**Kick-off: five-axis benchtop robot arm with a pneumatic two-finger gripper**

Small assembly and test cells need an arm that picks a part on one side and sets it down on the other, beside people's benches. We'll build 600 a year.

**Work**
- Carry 1.5 kg between the fingers, on top of the gripper's own weight. Parts are 34 to 38 mm across.
- Reach at least 430 mm from the waist axis to the tool face.
- Speeds: waist 180°/s, shoulder 90, elbow 135, wrist pitch 180, roll 210.
- Total sweep, in the same order: at least 270°, 160°, 140°, 160° and 360°.
- Repeat within ±0.02 mm.
- Stay up when power is cut.

**Fit**
- Bench: four M8 bolts from below on a 100 mm square. Foot within 290 x 220 mm. A removed arm must go back without new teaching.
- Tools: ISO 9409-1-31.5-4-M5. Customers with other hands need two air lines and four 24 V inputs within 350 mm of the tool face.
- Our existing controller cabinet supplies the motors, the 24 V and the gripper air at 5 bar.
- No loose cable or hose outside the arm. A worn cable set must be changed on site with hand tools.
- At most 25 kg, so that one fitter can lift it.

**Surroundings**
Dry indoor rooms, 5 to 40 °C, IP30.

**Money and means**
Parts and assembly should stay below 6,500 euros without the controller. We are a robot builder with a machine shop and an assembly bench. Tooling may cost 80,000 euros in all, and two fitters must finish twelve arms a week.

---

## What the stretched arm asks

I set 250 mm from shoulder to elbow, 160 to the wrist centre and 72 to the tool face: 482 mm of reach. The part sits 132 mm ahead of the wrist centre. Level and stretched, it alone loads the shoulder with 1.5 × 9.81 × 0.542 = 8.0 N m. With the arm's own mass I estimate 32 N m at the shoulder, 9 at the elbow and 2.6 at the wrist.

Each kilogram at the elbow adds 2.5 N m at the shoulder. The links are therefore aluminium; iron is 2.7 times as dense.

## Drives and cables in one slim arm

| Choice | Taken | Alternative, and why it loses |
|---|---|---|
| Arm motors | Across the upper arm, with belts | In line with the joint: a 104 mm motor on the cheek ends 177 mm from the middle plane, against 97 now |
| Upper arm | Fork at both ends: belts on one side, harness on the other | One cheek: the 14 mm harness can't pass the reducer, whose bore is filled by its shaft |
| Waist reducer | Hollow, 29 mm bore | Solid: the cables go outside |
| Shoulder reducer | Component set, 70 mm across, in our own housing | Housed unit of that rating: about 93 mm, which leaves no wall in an arm end 94 mm across |
| Pitch motor | In the forearm's tail, 225 mm behind the wrist | Beside the wrist: a 70 mm motor in 36.5 mm of cheek |
| Gripper air | O-ring rotary joints at pitch and roll | Hoses past the wrist: they would have to follow 400° of roll |

All joints have strain wave reducers, as ±0.02 mm leaves no room for gear backlash.

## Torque, axis by axis

| Axis | Needed, N m | Motor | Ratio | Available, N m |
|---|---|---|---|---|
| Waist | 11, to bring the stretched arm to full speed (7.5 J) in about 0.43 s | 100 W | 54/20 × 50 = 135 | 15 |
| Shoulder | 32 | 100 W | 40/20 × 100 = 200 | 40, the reducer's rating |
| Elbow | 9 | 50 W | 32/24 × 100 = 133 | 16 |
| Pitch | 2.6 + 1.6 seal drag | 15 W | 30/20 × 100 = 150 | 5 |
| Roll | 1.6 seal drag, plus acceleration | 15 W | 100 | 3.3 |

A 50 W shoulder motor would give 0.16 × 200 × 0.7 = 22 N m, which is too little. At the waist the sealed hollow unit drags about 0.56 N m at its input. A 50 W motor brings 0.16 × 2.7 = 0.43 N m there and couldn't keep it turning; 100 W brings 0.86 and leaves 0.30 × 50 = 15 N m.

The shoulder's crossed roller bearing bears 276 N m of tilt at rest. A crash into the waist's stop puts at most 3.4 kN × 69 mm = 235 N m across that hinge.

## Holding 82 N m with small screws

The shoulder reducer peaks at 82 N m, carried by friction between clamped faces. Twelve M3 at the circular spline hold about 12 × 3 kN × 0.15 × 31 mm = 167 N m. Eight M5 at the flexspline are the weakest joint: 8 × 9 kN × 0.15 × 12 mm = 130 N m.

## Stops and brakes

Brakes sit in four motors. The shoulder's holds 0.32 × 200 = 64 N m against 32. Roll has none, as its load lies near its axis.

At shoulder and elbow a 10 mm steel peg meets urethane blocks one degree past the range. A full-speed crash brings an estimated 5 kN, about 8.3 mm from the cheek: 41 N m, or some 430 MPa in the peg. Hardened and tempered 42CrMo4 yields near 750 MPa.

## Gripping 1.5 kg

One 22 mm piston with a 9 mm rod closes both jaws through two levers. At 5 bar it gives 0.5 × (380 − 64) = 158 N, of which I expect 45 N at each jaw after friction. The part weighs 14.7 N. Bare aluminium at a friction of 0.15 holds 2 × 45 × 0.15 = 13.5 N, so the part would slip. Rubber at 0.5 holds 45 N. Each jaw moves 5.5 mm, and the pads stand 42 mm apart open and 31 closed.

## Pieces for 600 a year

Milled from solid, the shoulder needs an 8.5 kg billet. Pressure dies for four large links would swallow the tooling budget. Sand patterns suit both limits, and little more than seats, tracks and holes is machined.

| Pieces | Material | Process | What it asks of the shape |
|---|---|---|---|
| Base, shoulder, upper arm, forearm | A356 | Sand cast, milled | Walls of 4 to 6 mm, cored rooms, faced pads |
| Five kinds of cover | ABS | Injection moulded | 2.5 mm walls, draft, rounded inside corners |
| Motor plates, panels, door | DC01 steel | Laser; one bracket bent | Flat, 2 or 3 mm |
| Foot plate | 6061 | Laser | 4 mm, countersunk |
| Reducer caps and housing, air ring, wrist cap, gripper body and its end cap | 6061 | Turned, drilled | Main fits in one chucking |
| Wrist housing, motor adapter, fingers | 6061 | Milled | Open pockets |
| Hub, bearing cup, clamp ring, shafts, stubs, tool flange | C45 | Turned | Tool flange's seal journal ground; chrome isn't in the model yet |
| Pitch spindle; piston | 303; 420 stainless | Turned, ground | Smooth running faces |
| Guide; jaws and levers | 7075; 42CrMo4 | Milled | Steel slides on hard anodising |
| Stop pins | 42CrMo4 | Milled or turned | Thick shanks |
| Guide tube, stub liners | Acetal | Turned | Smooth, flared or rounded mouths |
| Buffers; grip pads | Urethane; nitrile | Cut | Plain blocks, sleeve and pads |

Motors, reducers, bearings, belts, pulleys, seals, sockets and air fittings are bought. The encoders' battery board is etched FR4.

## A harness that twists and can be changed

Wires, cables and hoses lie loose and greased through the joints, so each twists by itself. The waist run is 360 mm long: 150° / 0.36 m = 417° a metre. I expect a 4 mm hose to bear about 450, a guess only 8% higher: its maker must confirm it, or the run must grow. The roll motor's leads twist more, at the pitch joint: 90° / 0.112 m = 804° a metre. Their maker must confirm that too, or their run must grow. The bundle fills (14/25)² = 31% of the guide tube. It ends in plugs, rings and push-in fittings, so it is drawn out and replaced without crimping.

A plate on the forearm carries two air unions and a socket for other hands.

## Warm days at the wrist

The pitch bearing is pressed into an aluminium ring with 0.01 mm. Aluminium outgrows steel by about 0.0005 mm a degree at 47 mm, so the press is gone near 39 °C. A foot on the spindle then keeps the bearing in its seat. The 58 mm bearings at shoulder and elbow come loose near 36 °C; the stub's step stops them after 1.5 mm.

## Order of building

1. The waist reducer goes into the base from above; its pulley, motor and belt follow from below.
2. The shoulder is screwed on through its open top; the guide tube follows.
3. The upper arm slides over the shoulder. The reducer enters one cheek as a finished cartridge, and its output screws go in through the other. The forearm joins in the same way.
4. Arm motors and belts, wrist, pitch drive and roll drive follow; the gripper is tried on the bench and goes on whole.
5. The harness is drawn up and plugged in. A 4 mm pin, or a key at the waist, sets the origins. Covers close last.

Grease plugs come out with belt and pulley in place.

## Check against the brief

| Target | Verdict |
|---|---|
| 1.5 kg | Met by calculation for every drive; grip and wrist bearings to be tested |
| Parts 34 to 38 mm | Met: 31 to 42 |
| Reach 430 mm | Met: 482 |
| Speeds | Met by ratio; torque above 3,000 rpm to be tested. Pitch runs at its motor's limit of 4,500 rpm and asks 4.2 × 3.14 / 0.7 = 19 W of 15 W there: the torque curve must allow that briefly, or the motor must grow |
| Sweeps | Met: 300°, 180°, 160°, 180°, 400° |
| ±0.02 mm | To be tested |
| Stay up without power | Met for the arm: the brakes hold at least twice the load. Missed for the part in its jaws, which falls if the air fails |
| Bench bolts, foot | Met: four M8 threads, 256 x 198 mm |
| Return without teaching | Holes for two 6 mm dowels, 144 mm apart; to be tested |
| Tool face | Met: ISO pattern |
| Other hands | Met: two air lines, four inputs, less than 300 mm from the tool face |
| No loose cables | Met with our own gripper. Open for other hands, whose lines run outside from the forearm's plate: the buyer must be asked |
| Cable change on site | Provided for; to be tried. The roll motor's leads come out only with the motor, so they need a plug at the wrist |
| 25 kg | Met by estimate: 17 to 19 kg; to be weighed |
| 5 to 40 °C, IP30 | To be tested; the seams have floors against the 2.5 mm probe |
| 6,500 euros | Not costed; served by sand castings, plain sheet and bought drives |
| 80,000 euros of tooling | Not costed; served by sand patterns, but the moulds for five covers must be quoted |
| Twelve arms a week | To be tested; served by bench-built cartridges |

These weak spots stay open:
- The harness is a wearing part of unknown life; a cycle test must set when it is changed.
- The hard arm buffers take a set in a full-speed crash and are then changed. That takes the joint apart, so they need a way in from outside.
- The forearm's thick wrist seats may hide voids, so the first castings are X-rayed.
- Roll is limited by software only. Another hand's lines could tear, so it needs a hard stop.

The worst one: the gripper has no spring and lets go if the air fails, so 1.5 kg can fall on someone's hand at the next bench. Before release the jaws must hold the part with air, power or both cut, for instance by a spring in a longer cylinder and a valve that stays put without power. The model doesn't have this change yet: it still shows the gripper that lets go if the air fails.

Three things have to be worked out first:
- The spring's force. On rubber the weight alone asks for 14.7 N at each jaw, or 14.7 / 45 × 158 = 52 N at the piston, and the jolt of the arm's brakes comes on top. Air opens the jaws with 0.5 × 380 = 190 N, which must still overcome spring and friction.
- The cylinder's length. The open piston lies against the cylinder's end, so the spring needs room of its own. The part then sits further out, and loads shoulder, elbow and pitch more.
- The valve. It sits in the existing controller cabinet, so a change to it has to be agreed.

design.py (build123d, millimetres) builds the pieces and their assembly, and ends with product, the parts list, where each made piece names the folder of its shop programs. Its other words: bodies: what moves as one, the first standing still; joins: how the copies of a body hold; joints: a tree, each at 0 in the pose drawn; stops: copies that meet at the end of a range; loops: pins that close a linkage; couples: gears, screws, belts and cables; order: each copy with the way it comes from, and how far; show: about six seconds of the product at work; stands: false if it is held, hung or bolted down; mounted: what a wall, door or bench holds; along: threaded on before the wire is fixed; yearly: how many are made in a year; spec: the ratings, loads, sizes and flows of such a product; drives: what moves each axis; tools: tool points with their payload; unit: two parts of one bought reducer or screw; harnesses: wires and cables with their ends, holds and runs, cut to length; tolerances: datums, sizes and fits that matter, by piece. Part 1 of 4:

FILE: design.py
"""Five-axis benchtop arm with a pneumatic two-finger gripper.

Each link is drawn about its own joint: x to the rear, y along the arm's hinges, z up.
The belts run on the -y side and the harness on the +y side. A size that ends in _Y is a
distance from the arm's middle plane; one that ends in _T is measured from the wrist centre along the tool.
"""
import math
from collections import namedtuple
from functools import cache

from build123d import *


SHOULDER_Z, UPPER_ARM, FLANGE_T = 245, 250, 72
WRIST_X, WRIST_Z = -128, 96  # the wrist centre from the elbow: 160 away
WAIST, SHOULDER, ELBOW, PITCH = 23.3, 28.1, 54.2, 9.5
WAIST_RANGE, SHOULDER_RANGE, PITCH_RANGE, ROLL_RANGE = (-150, 150), (-60, 120), (-90, 90), (-200, 200)
ELBOW_RANGE = (-20, 140)  # from straight, whose tail meets the upper arm near -27
OVERRUN = 1  # from the end of a range to its buffer
STRAIGHT = math.degrees(math.atan2(-WRIST_X, WRIST_Z))

# ---- Outside of the base and the shoulder
FOOT_FRONT, FOOT_BACK, FOOT_W, FOOT_H = -99, 157, 198, 4
BASE_R, DECK_Z, BEAD_W, BEAD_H = 85, 154, 8, 9
WEDGE_ROOT, WEDGE_END, WEDGE_R = (40, 71), (149, 22), 19  # the rear housing: x and half width
SKIRT_Z, BODY_Y, BARREL_R = 154.6, 65, 48  # the gap in which the waist turns
SCOOP = [(-88, 171), (-59, 184), (-47, 220)]
RIDGE = (53, 270)
BACK_SLOPE = [(67, 220), (88, 173)]
STEP = [(-90, 168), (0, 185), (90, 182)]  # the ledge under each cheek of the upper arm

# ---- Outside of the upper arm
ARM_HALF, ARM_END_R, ARM_ENDS, ARM_FLARE = 44.5, 47, 261, 30  # half depth, radius and distance of the round ends, length of their run-in
CHEEK_Y, RIM_Y, COVER_Y, COVER_BEVEL = 67, 87, 97, 10
COVER_LAND = 1  # the bevel ends in a land, as a mould can't fill a knife edge

# ---- Outside of the forearm
NOSE_R, BOSS_R, FORK_Y, FORK_ROOT, EDGE = 47, 50, 28.5, -61, 6
TOP_Z, BELLY_Z, CHEEK_SEAT_Y = WRIST_Z + NOSE_R, WRIST_Z - NOSE_R, BODY_Y - EDGE
TOP_KINK, TAIL_EDGE = 80, 2  # where the top begins to fall, and the round of its edges at the tail
TAIL = [(172, 137), (174, 95), (173, 51)]
SEAM_X, GROOVE = -64, 3.5  # the seam behind each cheek cover, and the width of the seams
PANEL_AT, PANEL_TILT = (70, 32), 7  # front corner and slope of the rear panel's seat
PANEL, SEAT_ENDS = [(0, 0), (85, 0), (64, -20), (-11, -20)], (-2.7, 83)  # its side, along and across the seat

# ---- Outside of the wrist and the gripper
WRIST_R, WRIST_Y, WRIST_FACE_T, WRIST_BEVEL = 45, 27, 41, 7
CAP_D, CAP_T, CAP_RELIEF_T = 95, 54, 50.5
DISC_D, DISC_T = 63, 62
GRIPPER_D, GRIPPER_T = 42, 100
GUIDE_L, GUIDE_W, GUIDE_T, GUIDE_H = 80, 21, 96, 10
FINGER_W, FINGER_T, TIP_T, OPENING = 16, 110, 154, 44

# ---- Walls
BASE_WALL, DECK_H, WALL, RIM, SHELL, DRAFT = 6, 9, 4.5, 4, 2.5, 1  # castings, their rims, moulded covers and their draft
PLATE, SHEET, RUN, TIGHT = 3, 2, 0.06, 0.01  # motor plates and tapped panels, brackets, play of running fits, interference or play of bearing rings
INSIDE_R = SHELL / 2  # where the walls of a cover meet
EDGE_BREAK = 0.5  # on the milled edges that a hand meets

# ---- Bought units
Motor = namedtuple("Motor", "side length pilot pilot_h pcd screw shaft shaft_l")
MOTOR_50, MOTOR_100 = Motor(40, 90, 30, 2.5, 46, 4, 8, 19), Motor(40, 104, 30, 2.5, 46, 4, 8, 19)
MOTOR_PITCH, MOTOR_ROLL = Motor(25, 70, 16, 2, 28, 2.5, 5, 13), Motor(25, 46, 16, 2, 28, 2.5, 5, 17.5)
BALL_688, BALL_684, BALL_695, BALL_6807, BALL_6809, LIP_SEAL = (8, 16, 5), (4, 9, 4), (5, 13, 4), (35, 47, 7), (45, 58, 7), (10, 17, 3)
CROSSED_ROLLER, ROLLER_PCD, ROLLER_D = (40, 65, 10), 52, 3.8  # 10.6 kN and 276 N m at rest
Gear = namedtuple("Gear", "size od length out proud out_pcd out_screw out_n pcd spigot spigot_h floor seat bearing")
GEAR_17 = Gear(17, 62, 24, 40, 2.5, 30, 4, 8, 55, 49, 1.5, 13.2, 20.5, BALL_695)
GEAR_11 = Gear(11, 41, 20, 24, 4, 13, 3, 6, 46, 32, 1, 10, 10, BALL_684)  # a square housing
OUT_SPIGOT, CASE_PILOT, CASE_THREAD = (23, 5), (38, 1.5), 9  # on the outputs of shoulder and elbow; round the output of size 11; in the housing of size 17
CupSet = namedtuple("CupSet", "od width pcd n hole teeth depth boss boss_h bore boss_pcd")
CUP_20 = CupSet(70, 7.5, 62, 12, 3.5, 50.8, 28.8, 32, 4.3, 16, 24)  # the shoulder's component set, 40 N m, peak 82; the housed unit of that rating is wider than the arm
Wave = namedtuple("Wave", "cam width hub bore top low screw")
WAVE_20, WAVE_17, WAVE_11 = Wave(48.3, 7.2, 20.9, 9, -0.3, -12.5, -10), Wave(42, 6, 18, 9, -0.3, -12.5, -10), Wave(26.7, 4.3, 11, 5, -0.5, -9.3, -7.2)
Hollow = namedtuple("Hollow", "od flange pcd n body depth height out out_pcd out_n bore shaft hub hub_pcd hub_end")
HOLLOW_25 = Hollow(115, 9, 102, 12, 90, 27.5, 21, 76, 57, 12, 29, 35, 42, 35.5, 33.5)  # chosen for its bore
Tooth = namedtuple("Tooth", "pitch width back land form groove face flange")
HTD3 = Tooth(3, 9, 0.8, 0.38, ((0.35, 1.15), (0.65, 0.94), (0.88, 0.55), (1.0, 0)), (1.28, 2, 1.84, 0.88), 10.3, 1.2)
GT2 = Tooth(2, 6, 0.38, 0.25, ((0.22, 0.7), (0.48, 0.47), (0.64, 0)), (0.75, 1.3, 1.12, 0.5), 7, 1)
Belt = namedtuple("Belt", "tooth driven driver teeth")
WAIST_BELT, SHOULDER_BELT, ELBOW_BELT, PITCH_BELT = Belt(HTD3, 54, 20, 73), Belt(HTD3, 40, 20, 96), Belt(HTD3, 32, 24, 83), Belt(GT2, 30, 20, 250)
FLAT, TAKE_UP, SLACKEN = 0.5, 1.5, 4  # a motor slides each way to tension its belt; the pitch motor further forward, to let it over the flanges
KEY, KEY_L, KEY_T1, KEY_T2, SET_SCREWS = 3, 10, 1.8, 1.4, (180, 270)  # DIN 6885 A in the size that 8 mm servo shafts have, good for 1.7 N m reversing against 1.2 at the shoulder's peak; the set screws' angles from it
MOTOR_KEY_Z, PULLEY_HUB = 11.5, (10, 2)  # a driven pulley's hub stands on its bearing's inner ring
SHAFT_CLIP, END_FLOAT = (8.6, 1), 0.3  # DIN 471; the input shafts' outer bearing rings slide in their seats
CLIP_D, CLIP_BAND, CLIP_ARM, LEAD_CLIP = 14, 1.2, 14, (4, 8)
POST_L, POST_STUD = 30, 8
SOCKET_W, SOCKET_L, SOCKET_BACK, SOCKET_SCREWS, UNION_D, UNION_BACK, FITTING_L = 14, 46, 12, 53, 10, 18, 14
PITCHES = {2.5: 0.45, 3: 0.5, 4: 0.7, 5: 0.8, 8: 1.25, 10: 1.5}
CLEARANCE = {2.5: 2.9, 3: 3.4, 4: 4.5, 5: 5.5, 8: 9}
COUNTERBORES = {2.5: 5.3, 3: 6.4, 4: 8}  # a head has twice the room that its shank has
HEADS = {2.5: (4.5, 2), 3: (5.5, 2.5), 4: (7, 3), 5: (8.5, 4), 10: (16, 8)}  # ISO 4762: head and key
WASHERS = {3: (6, 0.5), 4: (9, 0.8), 5: (10, 1)}  # ISO 10644
BUTTON, BUTTON_FLANGE = (7.6, 2.2, 2.5), (9.4, 0.8)  # ISO 7380 M4: head, height and key; the flange of its part 2

# ---- Stops: a steel peg runs in a track, and meets a block of hard urethane at each end
Stop = namedtuple("Stop", "r peg track seat depth block give")
WAIST_STOP = Stop(69, HEADS[10][0], 20, 20, 11.4, (16, 20), 6)  # the stretched, loaded arm at full speed brings 7.5 J and 3.4 kN
ARM_STOP = Stop(38, 10, 11, 12, 11.5, (10, 10), 3)  # shoulder and elbow, 75 Shore D: 4.5 J with the arm's fall, and 5 kN
BLOCK_H, BLOCK_CORNER, STOP_BOSS, DOG, DOG_SHIFT, DOG_SCREWS = 10, 2, (22, 8), (40, 16, 5), 2.8, 28
PITCH_STOP_R, STOP_SHANK, STOP_HEAD, STOP_TIP = 35.5, 8, (10, 1.5), (5, 7)  # the wrist's 0.25 J go into a sleeve on the pin's tip
MASTER_D, MASTER_DEPTH, ROLL_MASTER_R, ELBOW_MASTER = 4, 5, 26.5, 90  # a 4 mm pin finds each axis's zero, and the elbow's right angle
NOTCH_ANGLE, NOTCH = 120, (2.5, 6)  # at the waist it is a 4 mm key, in a notch across skirt and deck

# ---- Inside the base and the shoulder
UNDER_DECK = DECK_Z - DECK_H
BOLT_SQUARE, BOLT_BOSS, FOOT_SCREWS = 100, 20, [(-18, -72), (-18, 72), (130, -19), (130, 19)]
BENCH_DOWELS, BENCH_DOWEL_D = [(18, -72), (18, 72)], 6  # the arm goes back on its bench without new teaching
LUG_Z, LUG_H, LUG_W, LUG_SPOT, BASE_CLIP, BASE_CLIP_TURN, BASE_EARTH = 34, 9, 16, 22, (70, -12), -15, (70, -32)  # a lug on the base's wall holds the harness
DOOR_Y, DOOR_Z, DOOR, DOOR_WINDOW = 86, 84, (84, 132), (65, 119)  # battery door
BOARD, BOARD_CORNER, BOARD_H, BOARD_SCREWS, SPACER = (61, 115), 4, 1.6, (52, 106), 3.5
CELL_ROWS, HOLDER_PEG = [-30.2 + 17.6 * k for k in range(5)], (23.24, -6)  # five AA cells
PANEL_X, PLUG_PANEL, PLUG_WINDOW = 100, (74, 128), (54, 108)  # connector panel
POST_Z, POST_PAD, WAIST_MOTOR_TURN, WAIST_PULLEY_SUNK = UNDER_DECK - 2, 10, 15, 5  # the waist motor hangs from four faced pads, turned so that its screws clear the belt
SOCKETS, UNIONS, EARTH = [(-13, 23), (13, 23)], [(-10, -26), (10, -26), (-10, -44), (10, -44)], (0, -12)
WAIST_FACE_Z = DECK_Z + HOLLOW_25.height
FLOOR_Z, LID_Z, ROOM_Y = WAIST_FACE_Z + 8, 266, (-19, 50)  # the shoulder's floor, the seat of its cover and the room between its walls
SHOULDER_ROOM = [(-40, FLOOR_Z + 1.5, 4), (70, FLOOR_Z + 1.5, 4), (58, 225, 20), (50, 256, 4), (38, 260, 3), (38, 300), (-35, 300), (-35, 260, 3), (-40, 254, 4)]
TUBE_D, TUBE_BORE, TUBE_SEAT, TUBE_FLANGE, TUBE_END_Z = 27.5, 25, 28, (46, 36), 94
SADDLE_D, SADDLE_H, SADDLE_Y, SADDLE_TIE = 31, 22, -8, 15  # a part of the guide tube's wall rises over its flange, and the harness is tied to it
LID_SCREWS, SHOULDER_EARTH, EARTH_PAD, EARTH_Z = [(44, -7), (44, 38)], (26, 36), 12, FLOOR_Z + 4

# ---- Inside the upper arm
POCKET_Y, MOUTH_Y, CAP_Y = 73, 68, 76  # floor of the cheeks' pockets, open end of the reducers, outer face of their caps
# A reducer's cartridge: its bore in the cheek; in the inner link its well, and the raised face and screws of its output; the screws from its cap into it, and into the cheek.
Mount = namedtuple("Mount", "bore well length out raised out_pcd out_screw out_n pcd n cap_pcd cap_n")
SHOULDER_MOUNT = Mount(73, 75, 41, 48, 2.5, 32, 5, 8, CUP_20.pcd, CUP_20.n, 79, 16)
ELBOW_MOUNT = Mount(63, 66, GEAR_17.length, GEAR_17.out, 1, GEAR_17.out_pcd, GEAR_17.out_screw, GEAR_17.out_n, GEAR_17.pcd, 8, 70, 8)
WEB = [(ARM_HALF, 62.8), (ARM_HALF, 120), (21, 196), (0, 196.4), (-ARM_HALF, 195.6), (-ARM_HALF, 138), (-9, 112.5), (-11, 78), (-4, 62), (0, 62)]  # cut back, front and rear, to pass the shoulder and the forearm's tail at the ends of the ranges
MOTOR_SHIFT, MOTOR_WINDOW, PLATE_SLOTS = 18, (42, 44), [(x, z) for x in (-11, 11) for z in (-27, 30)]
TABS, TAB_W, TAB_H = (36, ARM_ENDS - 36), 12, 10  # the covers' edge tabs
ARM_CLIP_Z, ARM_EARTH, STUB_D, STUB_PCD, STUB_BORE, STUB_FLANGE = 133, (30, 190), 50, 58, 39, 65
STUB_END, STUB_H, LINER_BORE, LINER_FLARE, LINER_BARB = -16, 4, 36, 6, 0.4
SLIT_W, SLIT_END, SLITS = 0.6, -4, (-7, 7)  # two saw cuts each way, too narrow for a wire, part the liner's barbed end into eight fingers

# ---- Inside the forearm and the wrist
RING_Y, PITCH_CAP_Y, PITCH_CAP_H, PITCH_CAP_D, PITCH_CAP_PCD = 35, 44, 5.5, 58, 67  # seats in the fork's cheeks
RING_D, RING_PCD, RING_FLANGE, RING_END_Y, RING_HUB, PORT_ANGLE = 52, 70, 80, 55, 56, 15
HATCH, HATCH_AT = (72, 101), 42  # the opening under the rear panel
PITCH_MOTOR_V, PITCH_MOTOR_Y, PITCH_PULLEY_Y, BRACKET_W, FRAME_Y = 42, 46, 50, 34, 57
PANEL_SCREWS, FOREARM_EARTH = [(u, y) for u in (8, 59) for y in (-55, 55)], (33, 56)
SERVICE_AT, SERVICE_PLATE, SERVICE_WINDOW, SERVICE_PORTS, SERVICE_SCREWS = (60, 116), (78, 28), (58, 20), (-19, 0, 19), (-34, 34)  # on the forearm's far side
TONGUE, REBATE_CUTTER = (4, 64), (20, 3)  # the cheek covers hook into a milled rebate
SILL = (2.7, 87)  # the tongue's root closes the floor of the seam from wall to wall
CHEEK_SCREWS, TIE_BAR, CLIP_BOSS, CLIP_BOSS_Y, TIE_D = (-104, -78), (14, 66), (-78, WRIST_Z), 50, 9
SEAL_GROOVE = (1.4, 0.8)  # for 1 mm O-rings that stand still or slide
UNION_JOURNAL, UNION_BORE, SEAL_STEP, AIR_GROOVE, AIR_D = 35, 35.25, 5.7, (1.5, 0.9), 2.5  # the rotary air joints of pitch and roll
ROTARY_CORD, ROTARY_GROOVE = 2, (2.4, 1.65)  # their greased O-rings lie unstretched in the housing, squeezed by 0.32, a sixth, on ground journals
PITCH_SEAL_Y, ROLL_SEAL_T, SPINDLE_PCD, WRIST_AIR_Y, TOOL_AIR_R = 41.1, 39.9, 26, 23.3, 14.5
SPINDLE_FOOT, SPINDLE_FLOAT, GRIND_RELIEF = 38, 0.5, (1, 0.2)  # the spindle's foot keeps the 6807 in its seat, and meets its inner ring only
LEDGE_T, ADAPTER_H, MOTOR_BAY, BAY_END_T = 10, 8, (26.6, -18, 20), -38  # the roll drive's pockets
ROLL_FACE_T = LEDGE_T + ADAPTER_H + GEAR_11.length
WRIST_CAP_SCREWS = (62, 38)
TOOL_PCD, TOOL_PILOT, TOOL_RECESS, TOOL_RECESS_H, TOOL_SCREW_T = 31.5, 40, 20, 6, 59  # ISO 9409-1-31.5-4-M5

# ---- Inside the gripper
BORE_D, BORE_END_T, STROKE, PISTON_H, ROD_D, ROD_SEAL_T = 22, 85.7, 5, 3.5, 9, 87.3
PIVOT_Y, PIVOT_T, PIVOT_D, PIVOT_L, LEVER_IN, LEVER_OUT, LEVER_TIP, LEVER_H = 10.8, 93.7, 3, 10, 7.3, 8, 4, 3
LEVER_SWING = math.degrees(math.asin(STROKE / 2 / LEVER_IN))
JAW_STROKE = STROKE * LEVER_OUT / LEVER_IN
TEE_T, TEE_W, TEE_H, NECK_W, JAW_Y = 99.5, 9.5, 3, 7, 9.5  # steel jaws slide in a greased, hard anodised T-slot
END_CAP_T = BORE_END_T - STROKE - PISTON_H
END_CAP_D, CIRCLIP_T, CIRCLIP = 23, 73, (24.1, 1.2)  # DIN 472
LEAD_IN_D, LEAD_IN_ANGLE = 23.6, 20  # ISO 3601-2; the end cap's O-ring is 23.4 across before it is squeezed
GRIPPER_SCREW_D, GRIPPER_SCREW_BORE = 5.3, (8.9, 10)  # ISO 273 fine, so that the heads stay clear in the slim body; pilot and dowel locate it
GRIP_PAD, GRIP_PAD_H, GRIP_PAD_SUNK, GRIP_PAD_TS = (12, 9, 2.5), 3, 2, (124, 147)  # two rubber pads in each finger keep the work from turning
GUIDE_SCREWS, SCALLOP_D = [(-7, 0), (7, 0)], 9  # the guide is scalloped over the gripper's four screws


# ================================================================ Sketching aids
def outline(points, plane=Plane.XY):
    """A polygon; a third number rounds that corner."""
    with BuildSketch(plane) as sketch:
        with BuildLine():
            Polyline([p[:2] for p in points], close=True)
        make_face()
        for p in points:
            if len(p) > 2:
                fillet(sketch.vertices().sort_by_distance((*p[:2], 0))[0], p[2])
    return sketch.sketch


def side(y):
    """The plane of a side view, at y."""
    return Plane.XZ.offset(-y)


def across(sketch, y0, y1, mode=Mode.ADD, taper=0):
    """Extrudes a side view from y0 to y1."""
    return extrude(side(y0) * sketch, amount=abs(y1 - y0), dir=(0, y1 - y0, 0), taper=taper, mode=mode)


def disc(d, at=(0, 0)):
    with BuildSketch() as sketch:
        with Locations(at):
            Circle(d / 2)
    return sketch.sketch


def grown(shape, by):
    with BuildSketch() as sketch:
        add(shape)
        if by:
            offset(amount=by, kind=Kind.INTERSECTION)
    return sketch.sketch


def polar(r, angle, about=(0, 0)):
    return about[0] + r * math.cos(math.radians(angle)), about[1] + r * math.sin(math.radians(angle))


def touch(point, r, about=(0, 0), way=1):
    """Where a line from the point touches a circle."""
    dx, dy = point[0] - about[0], point[1] - about[1]
    return polar(r, math.degrees(math.atan2(dy, dx) + way * math.acos(r / math.hypot(dx, dy))), about)


def on_seat(u, v):
    """A point of the forearm's side view, from its place along and across the rear panel's seat."""
    return polar(v, PANEL_TILT + 90, polar(u, PANEL_TILT, PANEL_AT))


def ring(pcd, n, start=0, about=(0, 0)):
    return [polar(pcd / 2, start + k * 360 / n, about) for k in range(n)]


def corners(w, h, about=(0, 0)):
    return [(about[0] + i * w / 2, about[1] + j * h / 2) for i, j in ((-1, -1), (1, -1), (1, 1), (-1, 1))]


def pad(w, h, r, about=(0, 0)):
    return outline([(*p, r) if r else p for p in corners(w, h, about)])


def upright(sketch, z0, z1, mode=Mode.ADD, taper=0):
    """Extrudes a plan from z0 to z1."""
    return extrude(Plane.XY.offset(z0) * sketch, amount=abs(z1 - z0), dir=(0, 0, z1 - z0), taper=taper, mode=mode)


def arc_slot(r, width, angles, about=(0, 0)):
    with BuildSketch() as slot:
        SlotArc(Edge.make_circle(r, Plane((*about, 0)), *angles), width)
    return slot.sketch


Track = namedtuple("Track", "groove seats blocks")


def stop_track(stop, peg, travel, about=(0, 0)):
    """The groove in which a peg at that angle runs; past each end of its travel a block's seat, and the angle at which the block stands."""
    ends, length = (peg + travel[0] - OVERRUN, peg + travel[1] + OVERRUN), stop.block[1]
    faces, blocks = ([end + way * math.degrees(math.asin(ahead / 2 / stop.r)) for way, end in zip((-1, 1), ends)] for ahead in (stop.peg, stop.peg + length))
    seats = [Pos(*about) * Rot(0, 0, angle) * pad(stop.seat, length + 3, 0.6 + stop.seat / 8, (stop.r, -way * 1.5)) for way, angle in zip((-1, 1), blocks)]
    return Track(arc_slot(stop.r, stop.track, faces, about), seats, blocks)


def master_notch():
    return Rot(0, 0, NOTCH_ANGLE) * pad(2 * NOTCH[0] + 2, MASTER_D, 1.6, (BASE_R + 1, 0))


def broken(profile):
    """A turned profile of (diameter, z); a third number chamfers that corner, or rounds it if it is negative. Gives (radius, z)."""
    points, out = [Vector(p[0] / 2, p[1]) for p in profile], []
    for k, p in enumerate(profile):
        near = (points[k - 1], points[(k + 1) % len(points)])
        if len(p) > 2 and p[2] > 0:
            out += [tuple(points[k] + (q - points[k]).normalized() * p[2])[:2] for q in near]
        else:
            out.append((p[0] / 2, p[1], *[-r for r in p[2:]]))
    return out


def turned(profile, grooves=()):
    """Revolves a profile about z, and cuts grooves of (diameter, root diameter, middle, width)."""
    revolve(outline(broken(profile), Plane.XZ), Axis.Z)
    for d, root, z, width in grooves:
        revolve(outline(corners(abs(d - root), width, (d / 2, z)), Plane.XZ), Axis.Z, mode=Mode.SUBTRACT)


def key_plan():
    with BuildSketch() as plan:
        SlotOverall(KEY_L, KEY)
    return plan.sketch


def key_seat(d, z):
    """The floor of a shaft's keyway."""
    return on_rim(d / 2 - KEY_T1, 0, z)


def hub_keyway(bore, z0, z1):
    upright(pad(2 * KEY_T2, KEY, 0, (bore / 2, 0)), z0, z1, Mode.SUBTRACT)


# ================================================================ Hole patterns
Holes = namedtuple("Holes", "places d depth blind tap tap_depth bore sink ream", defaults=(False, 0, 0, None, 0, False))


def on_top(z, points):
    return [Pos(x, y, z) for x, y in points]


def on_bottom(z, points):
    return [Pos(x, y, z) * Rot(180, 0, 0) for x, y in points]


def on_side(y, points):
    return [Pos(x, y, z) * Rot(-math.copysign(90, y), 0, 0) for x, z in points]


def on_rim(r, angle, z, lean=0):
    """A place on a round face, looking outward; lean turns it from the radius toward +z."""
    return Rot(0, 0, angle) * Pos(r, 0, z) * Rot(0, 90 - lean, 0)


def tapped(places, m, depth, blind=False):
    return Holes(places, round(m - PITCHES[m], 2), depth + 3 * PITCHES[m] * blind, blind, m, depth)


def cleared(places, m, depth, sunk=0, countersunk=False):
    return Holes(places, CLEARANCE[m], depth, bore=(COUNTERBORES[m], sunk) if sunk else None, sink=2.24 * m * countersunk)


def seats(holes):
    """Where the screws of a pattern bear."""
    return [place * Pos(0, 0, -holes.bore[1] if holes.bore else 0) for place in holes.places]


def drill(*patterns):
    """Cuts each pattern: counterbore or countersink, thread at its major diameter, bore and drill point."""
    for h in patterns:
        mouth = (h.tap or h.d) / 2
        steps = [(h.bore[0] / 2, 0), (h.bore[0] / 2, h.bore[1]), (mouth, h.bore[1])] if h.bore else [(h.sink / 2, 0), (mouth, h.sink / 2 - mouth)] if h.sink else [(mouth, 0)]
        steps += [(mouth, h.tap_depth), (h.d / 2, h.tap_depth), (h.d / 2, h.depth)] if h.tap and h.blind else [(mouth, h.depth)]
        with BuildPart(mode=Mode.PRIVATE) as cutter:
            revolve(outline([(r, -z) for r, z in [(0, 0), *steps, (0, h.depth + 0.3 * h.d * h.blind)]], Plane.XZ), Axis.Z)
        with Locations(*h.places):
            add(cutter.part, mode=Mode.SUBTRACT)


# ================================================================ Belt drives
def pitch_radii(belt):
    return [n * belt.tooth.pitch / (2 * math.pi) for n in (belt.driven, belt.driver)]


def pulley_width(tooth, flanged=True):
    return tooth.face + 2 * tooth.flange if flanged else tooth.width + 2


def span(belt):
    """Distance between the pulleys, and the slant of the belt's runs in radians."""
    r1, r2 = pitch_radii(belt)
    slant = 0
    for _ in range(8):
        centres = (belt.teeth * belt.tooth.pitch - math.pi * (r1 + r2) - 2 * slant * (r1 - r2)) / (2 * math.cos(slant))
        slant = math.asin((r1 - r2) / centres)
    return centres, slant


WAIST_MOTOR = (-span(WAIST_BELT)[0], 0)
SHOULDER_MOTOR = (MOTOR_SHIFT, math.sqrt(span(SHOULDER_BELT)[0] ** 2 - MOTOR_SHIFT ** 2))
ELBOW_MOTOR = (-MOTOR_SHIFT, UPPER_ARM - math.sqrt(span(ELBOW_BELT)[0] ** 2 - MOTOR_SHIFT ** 2))
SEAT = Pos(PANEL_AT[0], 0, PANEL_AT[1]) * Rot(0, -PANEL_TILT, 0)
WRIST_ON_SEAT = (SEAT.inverse() * Pos(WRIST_X, 0, WRIST_Z)).position
PITCH_MOTOR_U = WRIST_ON_SEAT.X + math.sqrt(span(PITCH_BELT)[0] ** 2 - (WRIST_ON_SEAT.Z - PITCH_MOTOR_V) ** 2)


# ================================================================ The skin of each link
@cache
def base_plan():
    (x0, y0), (x1, y1) = WEDGE_ROOT, WEDGE_END
    with BuildSketch() as plan:
        Circle(BASE_R)
        add(outline([(x0, -y0), (x1, -y1, WEDGE_R), (x1, y1, WEDGE_R), (x0, y0)]))
        fillet(plan.vertices().filter_by_position(Axis.X, x0, BASE_R), BEAD_W + 4)
    return plan.sketch


@cache
def base_skin():
    with BuildPart() as base:
        extrude(Plane.XY.offset(FOOT_H) * grown(base_plan(), BEAD_W), amount=BEAD_H)
        fillet(base.edges().group_by(Axis.Z)[-1], BEAD_W - 0.5)
        extrude(Plane.XY.offset(FOOT_H) * base_plan(), amount=DECK_Z - FOOT_H)
    return base.part


@cache
def shoulder_view():
    axis = (0, SHOULDER_Z)
    throat, crown = polar(BARREL_R, 186, axis), touch(RIDGE, BARREL_R, axis)
    with BuildSketch() as view:
        with BuildLine():
            ThreePointArc(*SCOOP)
            Line(SCOOP[-1], throat)
            ThreePointArc(throat, polar(BARREL_R, 120, axis), crown)
            Line(crown, RIDGE)
            ThreePointArc(RIDGE, *BACK_SLOPE)
            Polyline(BACK_SLOPE[-1], (BACK_SLOPE[-1][0], SKIRT_Z), (SCOOP[0][0], SKIRT_Z), SCOOP[0])
        make_face()
    return view.sketch


@cache
def shoulder_skin():
    with BuildPart() as shoulder:
        extrude(Plane.XY.offset(SKIRT_Z) * disc(2 * BASE_R), amount=DECK_Z)
        across(shoulder_view(), -COVER_Y, COVER_Y, Mode.INTERSECT)
        for way in (-1, 1):
            across(outline([*STEP, (90, 300), (-90, 300)]), way * BODY_Y, way * COVER_Y, Mode.SUBTRACT)
    return shoulder.part


@cache
def arm_view(inset=0):
    """The side of the upper arm: a bar that swells into two round ends."""
    r, half = ARM_END_R - inset, ARM_HALF - inset
    x, z = touch((half, ARM_FLARE), r, way=-1)
    with BuildSketch() as view:
        with BuildLine():
            for way in (-1, 1):
                Polyline((way * x, z), (way * half, ARM_FLARE), (way * half, ARM_ENDS - ARM_FLARE), (way * x, ARM_ENDS - z))
            ThreePointArc((-x, z), (0, -r), (x, z))
            ThreePointArc((-x, ARM_ENDS - z), (0, ARM_ENDS + r), (x, ARM_ENDS - z))
        make_face()
    return view.sketch


def arm_cover_skin(wall=0):
    """The bevelled lid on each side of the upper arm; with a wall, the room under it."""
    slant = wall * math.sqrt(2)
    with BuildPart() as lid:
        loft([side(RIM_Y) * arm_view(slant), side(RIM_Y + COVER_LAND) * arm_view(slant + 0.02), side(COVER_Y - wall) * arm_view(COVER_BEVEL + slant - wall)], ruled=True)
    return lid.part


@cache
def forearm_view(wall=0):
    heel = on_seat(PANEL[3][0] - 4, PANEL[3][1])
    instep = touch(heel, BOSS_R, way=0)
    with BuildSketch() as view:
        with BuildLine():
            ThreePointArc((WRIST_X, BELLY_Z), (WRIST_X - NOSE_R, WRIST_Z), (WRIST_X, TOP_Z))
            Polyline((WRIST_X, TOP_Z), (TOP_KINK, TOP_Z), TAIL[0])
            ThreePointArc(*TAIL)
            Polyline(TAIL[-1], on_seat(PANEL[1][0] + 3, GROOVE), on_seat(-2, GROOVE), heel, instep)
            ThreePointArc(instep, (0, -BOSS_R), (-BOSS_R, 0))
            Polyline((-BOSS_R, 0), (-BOSS_R, BELLY_Z), (WRIST_X, BELLY_Z))
        make_face()
        if wall:
            offset(amount=-wall, kind=Kind.INTERSECTION)
        for corner in (TAIL[0], (-BOSS_R, BELLY_Z), instep, *([TAIL[-1], heel] if wall else [])):
            fillet(view.vertices().sort_by_distance((*corner, 0))[0], 3.5)
    return view.sketch


def nose_view(inset, back, at=(WRIST_X, WRIST_Z)):
    """The round end of the fork and its straight run, as far back as asked."""
    r, (x, z) = NOSE_R - inset, at
    with BuildSketch() as view:
        with BuildLine():
            ThreePointArc((x, z - r), (x - r, z), (x, z + r))
            Polyline((x, z + r), (back, z + r), (back, z - r), (x, z - r))
        make_face()
    return view.sketch


def forearm_rounds(wall=0):
    """The long top edges are rounded; outside, the rounds taper where the tail falls away."""
    y, fall = BODY_Y - wall, (TOP_Z - TAIL[0][1]) / (TAIL[0][0] - TOP_KINK)
    past = TAIL[1][0] + 2

    def section(x, r):
        z = TOP_Z - wall - fall * (x - TOP_KINK)
        return outline([(-y, -BOSS_R - 5), (y, -BOSS_R - 5), (y, z, r), (-y, z, r)], Plane.YZ.offset(x))

    kink, tail = section(TOP_KINK, EDGE - wall), section(past, TAIL_EDGE)
    with BuildPart() as rounds:
        extrude(kink, amount=300, dir=(-1, 0, 0), both=bool(wall))
        if not wall:
            loft([kink, tail], ruled=True)
    return rounds.part


def neck_view(stock=0):
    """The seat of the rear panel, and the floor of the groove round it."""
    front, back = SEAT_ENDS
    return outline([on_seat(*p) for p in ((front, -3.2), (front, -stock), (back, -stock), (back, 6), (-16, 6), (-16, -17), (-10.5, -17))])


@cache
def forearm_skin():
    with BuildPart() as forearm:
        across(forearm_view(), -BODY_Y, BODY_Y)
        add(forearm_rounds(), mode=Mode.INTERSECT)
        across(neck_view(), SHELL - BODY_Y, BODY_Y - SHELL)
        across(outline([(-180, 40), (FORK_ROOT, 40), (FORK_ROOT, 150), (-180, 150)]), -FORK_Y, FORK_Y, Mode.SUBTRACT)
    return forearm.part


@cache
def wrist_view():
    r, t, bevel = WRIST_R, WRIST_FACE_T, WRIST_BEVEL
    with BuildSketch() as view:
        with BuildLine():
            ThreePointArc((-r, 0), (0, -r), (r, 0))
            Polyline((r, 0), (r, t - bevel), (r - bevel, t), (bevel - r, t), (-r, t - bevel), (-r, 0))
        make_face()
    return view.sketch


# ================================================================ Base
WEDGE_SLANT = math.degrees(math.atan2(WEDGE_ROOT[1] - WEDGE_END[1], WEDGE_END[0] - WEDGE_ROOT[0]))
ON_PANEL = Pos(PANEL_X, WEDGE_ROOT[1] - (PANEL_X - WEDGE_ROOT[0]) * math.tan(math.radians(WEDGE_SLANT)), DOOR_Z) * Rot(0, 0, 180 - WEDGE_SLANT) * Rot(90, 0, 0)
ON_DOOR = Pos(0, DOOR_Y, DOOR_Z) * Rot(0, 0, 180) * Rot(90, 0, 0)
BOLTS, WAIST_SLOTS, STOP_SCREW = corners(BOLT_SQUARE, BOLT_SQUARE), (24, 64), (-WAIST_STOP.r, 0)
POSTS = corners(*WAIST_SLOTS, WAIST_MOTOR)
DOOR_SCREWS, PLUG_SCREWS = corners(DOOR[0] - 10, DOOR[1] - 20), corners(PLUG_PANEL[0] - 10, PLUG_PANEL[1] - 24)
BASE_HOLES = {
    "waist reducer": tapped(on_top(DECK_Z, ring(HOLLOW_25.pcd, HOLLOW_25.n)), 4, DECK_H),
    "posts": tapped(on_top(DECK_Z, POSTS), 4, DECK_Z - POST_Z),
    "stop screw": tapped(on_top(DECK_Z, [STOP_SCREW]), 10, DECK_H + STOP_BOSS[1]),
    "clip and earth": tapped(on_bottom(LUG_Z, [BASE_CLIP, BASE_EARTH]), 4, LUG_H),
    "bench dowels": Holes(on_bottom(FOOT_H, BENCH_DOWELS), BENCH_DOWEL_D, 10, True, ream=True),  # 6 H7
    "bench bolts": tapped(on_bottom(FOOT_H, BOLTS), 8, BOLT_BOSS),
    "foot plate": tapped(on_bottom(FOOT_H, FOOT_SCREWS), 4, 10, blind=True),
    "door": tapped([ON_DOOR * p for p in on_top(0, DOOR_SCREWS)], 3, 7, blind=True),
    "panel": tapped([ON_PANEL * p for p in on_top(0, PLUG_SCREWS)], 3, BASE_WALL),
}


def lug_plan():
    x, y = BASE_CLIP
    return outline([(x - LUG_W / 2, -BASE_R), (x + LUG_W / 2, -BASE_R), (x + LUG_W / 2, y + LUG_W / 2, 7), (x - LUG_W / 2, y + LUG_W / 2, 7)])


def base_room(floor=FOOT_H):
    with BuildPart() as room:
        upright(grown(base_plan(), -BASE_WALL), floor, UNDER_DECK)
        fillet(room.edges().group_by(Axis.Z)[-1], 3)
        for spots, d, height in ((BOLTS, 24, BOLT_BOSS), (FOOT_SCREWS + BENCH_DOWELS, 14, 18)):
            for spot in spots:
                upright(disc(d, spot), floor, FOOT_H + height, Mode.SUBTRACT)
        upright(disc(STOP_BOSS[0], STOP_SCREW), UNDER_DECK - STOP_BOSS[1], UNDER_DECK, Mode.SUBTRACT)
        for spot in POSTS:
            upright(disc(POST_PAD, spot), POST_Z - 1.5, UNDER_DECK, Mode.SUBTRACT)
        upright(lug_plan(), LUG_Z - 1.5, LUG_Z + LUG_H, Mode.SUBTRACT)
    return room.part


def door_pad(stock=0):
    with BuildPart() as boss:
        across(pad(*DOOR, 5, (0, DOOR_Z)), DOOR_Y + stock, DOOR_Y - 16, taper=-3)
    return boss.part


def make_base():
    with BuildPart() as base:
        add([base_skin(), door_pad()])
        chamfer(base.edges().group_by(Axis.Z)[-1], EDGE_BREAK)
        chamfer(base.faces().filter_by(Plane.XZ).sort_by(Axis.Y)[-1].edges(), EDGE_BREAK)
        add(base_room(), mode=Mode.SUBTRACT)
        extrude(ON_DOOR * pad(*DOOR_WINDOW, 6.5), amount=-16, mode=Mode.SUBTRACT)
        extrude(ON_PANEL * pad(*PLUG_WINDOW, 6.5), amount=-BASE_WALL - 1, mode=Mode.SUBTRACT)
        for spot in (BASE_CLIP, BASE_EARTH):
            upright(disc(LUG_SPOT, spot), LUG_Z - 1.5, LUG_Z, Mode.SUBTRACT)
        for spot in POSTS:
            upright(disc(POST_PAD + 2, spot), POST_Z - 1.5, POST_Z, Mode.SUBTRACT)
        upright(master_notch(), DECK_Z, DECK_Z - NOTCH[1], Mode.SUBTRACT)
        drill(Holes([Pos(0, 0, DECK_Z)], HOLLOW_25.body, DECK_H, sink=HOLLOW_25.body + 1), *BASE_HOLES.values())
    return base.part


FOOT_HOLES = {"bench bolts": cleared(on_top(FOOT_H, BOLTS), 8, FOOT_H), "bench dowels": Holes(on_top(FOOT_H, BENCH_DOWELS), BENCH_DOWEL_D + 1, FOOT_H),
              "screws": cleared(on_bottom(0, FOOT_SCREWS), 4, FOOT_H, countersunk=True)}


def make_foot_plate():
    with BuildPart() as plate:
        upright(pad(FOOT_BACK - FOOT_FRONT, FOOT_W, 1, ((FOOT_BACK + FOOT_FRONT) / 2, 0)), 0, FOOT_H)
        drill(*FOOT_HOLES.values())
    return plate.part


def motor_screws(motor, turn=0):
    return ring(motor.pcd, 2, 45 + turn)


def motor_plate(blank, slots, turn, motor_turn=0):
    with BuildPart() as plate:
        with BuildSketch():
            add(blank)
            Circle(MOTOR_50.pilot / 2 + 0.1, mode=Mode.SUBTRACT)
            with Locations(*motor_screws(MOTOR_50, motor_turn)):
                Circle(CLEARANCE[4] / 2, mode=Mode.SUBTRACT)
            with Locations(*slots):  # the belt is tensioned in these
                SlotCenterToCenter(2 * TAKE_UP, CLEARANCE[4], rotation=turn, mode=Mode.SUBTRACT)
        extrude(amount=PLATE)
    return plate.part


def make_waist_motor_plate():
    """Its ends taper, so that it clears the base's cast wall over the whole take-up."""
    blank = [(way * x, way * y, r) for way in (-1, 1) for x, y, r in ((22, 22, 10), (16, 38, 8), (-16, 38, 8), (-22, 22, 10))]
    return motor_plate(outline(blank), corners(*WAIST_SLOTS), 0, WAIST_MOTOR_TURN)


def make_arm_motor_plate():
    return motor_plate(pad(43, 69, 6, (0, 1.5)), PLATE_SLOTS, 90)


PLUG_PANEL_HOLES = {
    "sockets": tapped(on_top(PLATE, [(x, y + way * SOCKET_SCREWS / 2) for x, y in SOCKETS for way in (-1, 1)]), 3, PLATE),
    "earth": tapped(on_top(PLATE, [EARTH]), 4, PLATE),
}


def make_connector_panel():
    with BuildPart() as panel:
        with BuildSketch():
            RectangleRounded(*PLUG_PANEL, 4)
            with Locations(*SOCKETS):
                RectangleRounded(SOCKET_W + 0.4, SOCKET_L + 0.4, 1, mode=Mode.SUBTRACT)
            with Locations(*UNIONS):
                Circle(UNION_D / 2 + 0.2, mode=Mode.SUBTRACT)
        extrude(amount=PLATE)
        drill(cleared(on_top(PLATE, PLUG_SCREWS), 3, PLATE), *PLUG_PANEL_HOLES.values())
    return panel.part


DOOR_HOLES = {"board": tapped(on_top(PLATE, corners(*BOARD_SCREWS)), 3, PLATE)}


def make_battery_door():
    with BuildPart() as door:
        upright(pad(*DOOR, 5), 0, PLATE)
        drill(cleared(on_top(PLATE, DOOR_SCREWS), 3, PLATE), *DOOR_HOLES.values())
    return door.part


def make_battery_board():
    with BuildPart() as board:
        upright(pad(*BOARD, BOARD_CORNER), 0, BOARD_H)
        drill(Holes(on_top(BOARD_H, corners(*BOARD_SCREWS)), 3.2, BOARD_H))
        drill(Holes(on_top(BOARD_H, [(way * HOLDER_PEG[0], y + way * HOLDER_PEG[1]) for y in CELL_ROWS for way in (-1, 1)]), 2.64, BOARD_H))
    return board.part


# ================================================================ Shoulder
J2 = (0, SHOULDER_Z)
WEB_H, CEILING_Z, TRACK_Y, TUBE_SCREWS, SHAFT_RELIEF = 6.5, WAIST_FACE_Z - 2, BODY_Y - ARM_STOP.depth, ring(38, 2), 44
WAIST_SCREWS, SCREW_SPOT = ring(HOLLOW_25.out_pcd, HOLLOW_25.out_n, -30)[:9], 8  # the unit's other three holes lie under the shoulder reducer's well


def face_y(mount):
    return MOUTH_Y - mount.length


def spot_face(mount):
    return mount.out_pcd + WASHERS[mount.out_screw][0] + 1


def output_holes(mount, about):
    return cleared(on_side(-face_y(mount), ring(mount.out_pcd, mount.out_n, 0, about)), mount.out_screw, WEB_H)


def master_hole(y, spot):
    return Holes(on_side(y, [spot]), MASTER_D, MASTER_DEPTH, True, ream=True)


def hinge_seats(mount, about, track):
    """What a shoulder or elbow joint needs in the inner link: the reducer's well, its pilot and the bearing's seat in one line, and the stop's track."""
    across(disc(mount.well, about), -BODY_Y, mount.raised - face_y(mount), Mode.SUBTRACT)
    across(disc(mount.out, about), mount.raised - face_y(mount), -face_y(mount))
    drill(Holes(on_side(-face_y(mount), [about]), OUT_SPIGOT[0], WEB_H, sink=OUT_SPIGOT[0] + 0.8))
    across(disc(spot_face(mount), about), WEB_H - face_y(mount), 0, Mode.SUBTRACT)
    drill(Holes(on_side(BODY_Y, [about]), BALL_6809[1] - TIGHT, BALL_6809[2], sink=BALL_6809[1] + 1))
    across(disc(BALL_6809[1] - 4, about), BODY_Y, ROOM_Y[1] - 1, Mode.SUBTRACT)
    for cut in (track.groove, *track.seats):
        across(cut, BODY_Y, TRACK_Y, Mode.SUBTRACT)


SHOULDER_HOLES = {
    "waist output": cleared(on_bottom(WAIST_FACE_Z, WAIST_SCREWS), 4, FLOOR_Z - WAIST_FACE_Z),
    "guide tube": tapped(on_bottom(WAIST_FACE_Z + 2, TUBE_SCREWS), 3, FLOOR_Z - WAIST_FACE_Z - 2),
    "earth": tapped(on_bottom(CEILING_Z, [SHOULDER_EARTH]), 4, EARTH_Z - CEILING_Z),
    "shoulder output": output_holes(SHOULDER_MOUNT, J2),
    "cover": tapped(on_top(LID_Z, LID_SCREWS), 3, 9.5),
    "mastering": master_hole(BODY_Y, polar(ARM_STOP.r, 270, J2)),
}


def waist_track():
    return stop_track(WAIST_STOP, 180, WAIST_RANGE)


def shoulder_track():
    return stop_track(ARM_STOP, 90, SHOULDER_RANGE, J2)


def tube_seat():
    return pad(TUBE_FLANGE[0] + 2, TUBE_FLANGE[1] + 1, 10.5)


def shoulder_room(stock=0):
    with BuildPart() as room:
        across(outline(SHOULDER_ROOM), *ROOM_Y)
        across(outline([(-39, FLOOR_Z + 3, 4), (68, FLOOR_Z + 3, 4), (53, 238, 3), (42, 238, 3), (38, 216, 20), (16, 203, 20), (-16, 203, 20), (-39, 218, 3)]), 0, BASE_WALL - BODY_Y)  # round the reducer's well
        fillet(room.edges().group_by(Axis.Y)[0], 2.5)
        upright(disc(2 * (BASE_R - BASE_WALL)), FLOOR_Z, 310, Mode.INTERSECT)
        upright(disc(EARTH_PAD, SHOULDER_EARTH), FLOOR_Z, EARTH_Z + 1.5, Mode.SUBTRACT)
        across(outline([(-60, LID_Z + stock), (70, LID_Z + stock), (70, 310), (-60, 310)]), *ROOM_Y)
    return room.part


def shoulder_underside(stock=0):
    """The room over the waist reducer, and the track of the waist stop."""
    with BuildPart() as room:
        upright(waist_track().groove, SKIRT_Z - stock, SKIRT_Z + WAIST_STOP.depth)
        fillet(room.edges().group_by(Axis.Z)[-1], 3)
        upright(disc(HOLLOW_25.od + 5), SKIRT_Z - stock, CEILING_Z - stock)
    return room.part


def make_shoulder():
    with BuildPart() as shoulder:
        add(shoulder_skin())
        add([shoulder_room(), shoulder_underside()], mode=Mode.SUBTRACT)
        drill(Holes(on_bottom(CEILING_Z, [(0, 0)]), HOLLOW_25.out, 2, sink=HOLLOW_25.out + 0.8))
        drill(Holes(on_bottom(WAIST_FACE_Z, [(0, 0)]), TUBE_SEAT, 10, bore=(SHAFT_RELIEF, 2)))
        for seat in (tube_seat(), *[disc(SCREW_SPOT, spot) for spot in WAIST_SCREWS]):
            upright(seat, FLOOR_Z, FLOOR_Z + 2, Mode.SUBTRACT)
        upright(disc(EARTH_PAD + 2, SHOULDER_EARTH), EARTH_Z, EARTH_Z + 1.5, Mode.SUBTRACT)
        for seat in waist_track().seats:
            upright(seat, SKIRT_Z, SKIRT_Z + WAIST_STOP.depth, Mode.SUBTRACT)
        upright(master_notch(), SKIRT_Z, SKIRT_Z + NOTCH[1], Mode.SUBTRACT)
        hinge_seats(SHOULDER_MOUNT, J2, shoulder_track())
        drill(*SHOULDER_HOLES.values())
    return shoulder.part


TUBE_L = FLOOR_Z - TUBE_END_Z
GUIDE_TUBE = [(TUBE_BORE, -TUBE_L, 0.6), (TUBE_D, -TUBE_L, 0.3), (TUBE_D, -6.5), (TUBE_SEAT - 0.1, -6), (TUBE_SEAT - 0.1, 0), (TUBE_FLANGE[0], 0), (TUBE_FLANGE[0], 3, 0.5),
              (SADDLE_D, 3), (SADDLE_D, SADDLE_H, 0.5), (TUBE_BORE, SADDLE_H, -2)]
SADDLE_GROOVE = (SADDLE_D, SADDLE_D - 1.6, SADDLE_TIE, 6)
TUBE_HOLES = {"screws": cleared(on_top(3, TUBE_SCREWS), 3, 3)}

def make_guide_tube():
    with BuildPart() as tube:
        turned(GUIDE_TUBE, [SADDLE_GROOVE])
        upright(pad(2 * TUBE_FLANGE[0], TUBE_FLANGE[1], 0), -TUBE_L, SADDLE_H, Mode.INTERSECT)
        upright(pad(2 * SADDLE_D, SADDLE_D, 0, (0, SADDLE_Y + SADDLE_D / 2)), 3, SADDLE_H, Mode.SUBTRACT)
        drill(*TUBE_HOLES.values())
    return tube.part


def buffer_block(stop):
    with BuildPart() as block:
        upright(pad(*stop.block, BLOCK_CORNER), 0, BLOCK_H)
    return block.part


def make_waist_stop_buffer():
    return buffer_block(WAIST_STOP)


def make_arm_stop_buffer():
    return buffer_block(ARM_STOP)


DOG_SPOTS, PEG_L = [(way * DOG_SCREWS / 2, DOG_SHIFT) for way in (-1, 1)], POCKET_Y - TRACK_Y - 0.5
DOG_HOLES = {"screws": cleared(on_top(DOG[2], DOG_SPOTS), 4, DOG[2], countersunk=True)}


def dog_plan():
    return pad(*DOG[:2], 5, (0, DOG_SHIFT))


def make_arm_stop_pin():
    """The peg goes through the cheek from outside; its plate is screwed to the pocket's floor."""
    with BuildPart() as pin:
        upright(dog_plan(), 0, DOG[2])
        turned([(0, -PEG_L), (ARM_STOP.peg - RUN, -PEG_L, 0.5), (ARM_STOP.peg - RUN, 0), (0, 0)])
        drill(*DOG_HOLES.values())
    return pin.part


def lid_skin(wall=0):
    """The crown of the shoulder between its walls; with a wall, the room under it."""
    r, ridge = BARREL_R - wall, (RIDGE[0] - wall, RIDGE[1] - 0.6 * wall)
    toe, crown = (-math.sqrt(r ** 2 - (LID_Z - SHOULDER_Z) ** 2), LID_Z), touch(ridge, r, J2)
    with BuildSketch() as view:
        with BuildLine():
            ThreePointArc(toe, (0, SHOULDER_Z + r), crown)
            Polyline(crown, ridge, (ridge[0] + 0.8, LID_Z), toe)
        make_face()
    with BuildPart() as lid:
        across(view.sketch, *ROOM_Y)
        upright(pad(140, ROOM_Y[1] - ROOM_Y[0] - 1 - 2 * wall, 0, (0, sum(ROOM_Y) / 2)), LID_Z, 300, Mode.INTERSECT, DRAFT)
    return lid.part


def lid_wells():
    with BuildPart() as wells:
        for spot in LID_SCREWS:
            upright(disc(6.5, spot), LID_Z + SHELL, 285, taper=-DRAFT)
            upright(disc(CLEARANCE[3], spot), LID_Z, LID_Z + SHELL)
    return wells.part


def lid_room():
    with BuildPart() as room:
        add(lid_skin(SHELL))
        fillet(room.edges().filter_by(lambda edge: edge.center().Z > LID_Z + 0.1), INSIDE_R)
        for x, y in LID_SCREWS:
            upright(disc(9.7, (x, y)), LID_Z, 285, Mode.SUBTRACT, -DRAFT)
            upright(pad(10, 1.2, 0, (x + 7, y)), LID_Z, 285, Mode.SUBTRACT, -DRAFT)
    return room.part


def make_shoulder_cover():
    with BuildPart() as cover:
        add(lid_skin())
        add([lid_room(), lid_wells()], mode=Mode.SUBTRACT)
    return cover.part


# ================================================================ Upper arm
J3, ARM_STOP_SPOTS = (0, UPPER_ARM), [(0, ARM_STOP.r), (0, UPPER_ARM - ARM_STOP.r)]
TAB_Y = RIM_Y - TAB_H / 2


def cap_screws(mount, about=(0, 0)):
    return ring(mount.cap_pcd, mount.cap_n, 180 / mount.cap_n, about)


def tab_places(x, ys):
    return [Pos(way * x, y, z) * Rot(0, way * 90, 0) for way in (-1, 1) for y in ys for z in TABS]


ARM_HOLES = {
    "caps": tapped(on_side(-POCKET_Y, cap_screws(SHOULDER_MOUNT) + cap_screws(ELBOW_MOUNT, J3)), 3, POCKET_Y - CHEEK_Y),
    "motor plates": tapped(on_side(-POCKET_Y, [(mx + x, mz + z) for mx, mz in (SHOULDER_MOTOR, ELBOW_MOTOR) for x, z in PLATE_SLOTS]), 4, POCKET_Y - CHEEK_Y),
    "stubs": tapped(on_side(POCKET_Y, ring(STUB_PCD, 6) + ring(STUB_PCD, 6, 0, J3)), 3, POCKET_Y - CHEEK_Y),
    "stop pins": Holes(on_side(POCKET_Y, ARM_STOP_SPOTS), ARM_STOP.peg, POCKET_Y - CHEEK_Y, ream=True),
    "stop plates": tapped(on_side(POCKET_Y, [(x, z + way * shift) for way, (_, z) in zip((1, -1), ARM_STOP_SPOTS) for x, shift in DOG_SPOTS]), 4, POCKET_Y - CHEEK_Y),
    "mastering": Holes(on_side(POCKET_Y, [(0, -ARM_STOP.r), (0, UPPER_ARM + ARM_STOP.r)]), MASTER_D, POCKET_Y - CHEEK_Y, ream=True),
    "clip and earth": tapped(on_side(POCKET_Y, [(CLIP_ARM, ARM_CLIP_Z), ARM_EARTH]), 4, POCKET_Y - CHEEK_Y),
    "covers": tapped(tab_places(ARM_HALF - SHELL, (-TAB_Y, TAB_Y)), 3, 6.5),
}


@cache
def arm_pocket():
    """Under each cover. The rim thickens behind the tabs, and where the shoulder's ledge passes."""
    wall, boss = ARM_HALF - RIM, ARM_HALF - 9
    with BuildSketch() as pocket:
        add(arm_view(RIM))
        for way, z in ((1, TABS[0]), (1, TABS[1]), (-1, TABS[1])):
            add(outline([(way * 47, z - 19), (way * boss, z - 6, 4), (way * boss, z + 6, 4), (way * 47, z + 19)]), mode=Mode.SUBTRACT)
        add(outline([(-47, TABS[0] - 19), (-boss, TABS[0] - 6, 4), (-boss, 44, 7), (-24.5, 58, 7), (-24.5, 92, 7), (-47, 118)]), mode=Mode.SUBTRACT)
        fillet([v for v in pocket.vertices() if abs(v.X) > wall - 0.01 and 15 < v.Y < ARM_ENDS - 15], 7)
    return pocket.sketch


def tab_notch(way, z, play=0.0):
    return pad(12, TAB_W + 2 * play, 2.2, (way * (ARM_HALF - SHELL + 6), z))


def web_view():
    return outline([p if abs(p[0]) in (0, ARM_HALF) else (*p, 6) for p in WEB])


def web_room():
    with BuildSketch() as tunnel:
        add(grown(outline([p for p in WEB if p[0]]), -WALL))
        fillet(tunnel.vertices(), 3)
    with BuildPart() as room:
        across(tunnel.sketch, -CHEEK_Y, CHEEK_Y)
    return room.part


def ledge_relief():
    """Where the shoulder's ledge lies when the arm is down on its stop, with the buffer squeezed."""
    with BuildPart() as ledge:
        upright(disc(2 * BASE_R + 2), 100, 200)
        across(outline([(x, z + 1) for x, z in STEP] + [(90, 100), (-90, 100)]), -COVER_Y, COVER_Y, Mode.INTERSECT)
    return Rot(0, SHOULDER_RANGE[1] + OVERRUN + math.degrees(ARM_STOP.give / ARM_STOP.r), 0) * Pos(0, 0, -SHOULDER_Z) * ledge.part


def upper_arm_skin(rim=RIM_Y):
    edge = CHEEK_Y + 0.88  # the cheeks' inner faces have draft from the middle outward
    with BuildPart() as arm:
        across(arm_view(), -rim, rim)
        upright(outline([(way * x, way * y) for way in (-1, 1) for x, y in ((49, edge), (0, CHEEK_Y), (-49, edge))]), -ARM_END_R - 1, ARM_ENDS + ARM_END_R + 1, Mode.SUBTRACT)
        across(web_view(), -POCKET_Y, POCKET_Y)
    return arm.part


def make_upper_arm():
    with BuildPart() as arm:
        add(upper_arm_skin())
        for way in (-1, 1):
            across(arm_pocket(), way * POCKET_Y, way * RIM_Y, Mode.SUBTRACT)
            for edge, z in ((edge, z) for edge in (-1, 1) for z in TABS):
                across(tab_notch(edge, z, 0.5), way * RIM_Y, way * (RIM_Y - TAB_H - 0.3), Mode.SUBTRACT)
        add([web_room(), ledge_relief()], mode=Mode.SUBTRACT)
        for motor in (SHOULDER_MOTOR, ELBOW_MOTOR):
            across(pad(*MOTOR_WINDOW, 6.5, motor), -POCKET_Y, POCKET_Y, Mode.SUBTRACT)
        for mount, axis in ((SHOULDER_MOUNT, (0, 0)), (ELBOW_MOUNT, J3)):
            drill(Holes(on_side(-POCKET_Y, [axis]), mount.bore, POCKET_Y - CHEEK_Y, sink=mount.bore + 1))
            drill(Holes(on_side(POCKET_Y, [axis]), STUB_D, POCKET_Y - CHEEK_Y, sink=STUB_D + 1))
        drill(*ARM_HOLES.values())
    return arm.part


ARM_COVER_HOLES = {"tabs": cleared(tab_places(ARM_HALF, (TAB_Y,)), 3, SHELL, countersunk=True)}


def arm_cover_room():
    with BuildPart() as room:
        add(arm_cover_skin(SHELL))
        fillet(room.edges().filter_by(Plane.XZ).filter_by_position(Axis.Y, RIM_Y + COVER_LAND / 2, COVER_Y), INSIDE_R)
    return room.part


def arm_cover_moulding():
    with BuildPart() as cover:
        add(arm_cover_skin())
        add(arm_cover_room(), mode=Mode.SUBTRACT)
        for way, z in ((way, z) for way in (-1, 1) for z in TABS):
            inner, outer = way * (ARM_HALF - SHELL), way * ARM_HALF
            across(outline([(outer, z - TAB_W / 2), (outer, z + TAB_W / 2), (inner, z + TAB_W / 2, 2), (inner, z - TAB_W / 2, 2)]), RIM_Y, RIM_Y - TAB_H, taper=0.6)
    return cover.part


def make_arm_cover():
    with BuildPart() as cover:
        add(arm_cover_moulding())
        drill(*ARM_COVER_HOLES.values())
    return cover.part


CAP_H, CAP_FLANGE_Z, CAP_BEARING_Z, CAP_ROOM = CAP_Y - MOUTH_Y, POCKET_Y - MOUTH_Y, 5.5, GEAR_17.spigot_h + SEAL_GROOVE[1]
SHOULDER_PLUGS, ELBOW_PLUGS = (23.5, 80, 25), (20, 258, 20)  # the grease plugs' radius, the way to the motor, and their angle to each side of it
CAP_BEARING_TOP, CUP_ROOM, SPLINE_SEAL = CAP_BEARING_Z + BALL_688[2], 52.5, 56  # the room round the flexspline, and the step for the O-ring on each side of the circular spline


def cap_profile(mount):
    """A reducer's cap, from the reducer's open end: it presses an O-ring on the circular spline, and carries the input shaft's lip seal and outer bearing."""
    seat, top, lip, lip_z, rim = BALL_688[1] + TIGHT, CAP_BEARING_TOP, LIP_SEAL[1], CAP_ROOM + LIP_SEAL[2], mount.cap_pcd + WASHERS[3][0]
    if mount == SHOULDER_MOUNT:
        spigot, mouth = CUP_20.od - 0.02, [(CUP_ROOM, CAP_ROOM), (CUP_ROOM, SEAL_GROOVE[1]), (SPLINE_SEAL, SEAL_GROOVE[1]), (SPLINE_SEAL, 0)]
    else:
        spigot, mouth = mount.bore - 0.02, [(GEAR_17.spigot, CAP_ROOM), (GEAR_17.spigot, 0, 0.4)]
    return [(13, top), (seat, top), (seat, lip_z, 0.25), (lip, lip_z), (lip, CAP_ROOM, 0.3), *mouth,
            (spigot, 0, 0.5), (spigot, CAP_FLANGE_Z), (rim, CAP_FLANGE_Z, 0.2), (rim, CAP_H, 0.2), (24, CAP_H), (24, top + 1.2, 0.5), (13, top + 1.2)]


def cap_holes(mount):
    """Grease goes in at one plug and out at the other; both come out between the belt's runs, with belt and pulley in place."""
    r, motor, spread = SHOULDER_PLUGS if mount == SHOULDER_MOUNT else ELBOW_PLUGS
    plugs = on_top(CAP_H, [polar(r, motor + way * spread) for way in (-1, 1)])
    return {"reducer": cleared(on_top(CAP_H, ring(mount.pcd, mount.n)), 3, CAP_H), "flange": cleared(on_top(CAP_H, cap_screws(mount)), 3, CAP_H - CAP_FLANGE_Z),
            "grease": tapped(plugs, 4, CAP_H - CAP_ROOM)}


def reducer_cap(mount):
    with BuildPart() as cap:
        turned(cap_profile(mount))
        drill(*cap_holes(mount).values())
    return cap.part


def make_shoulder_reducer_cap():
    return reducer_cap(SHOULDER_MOUNT)


def make_elbow_reducer_cap():
    return reducer_cap(ELBOW_MOUNT)
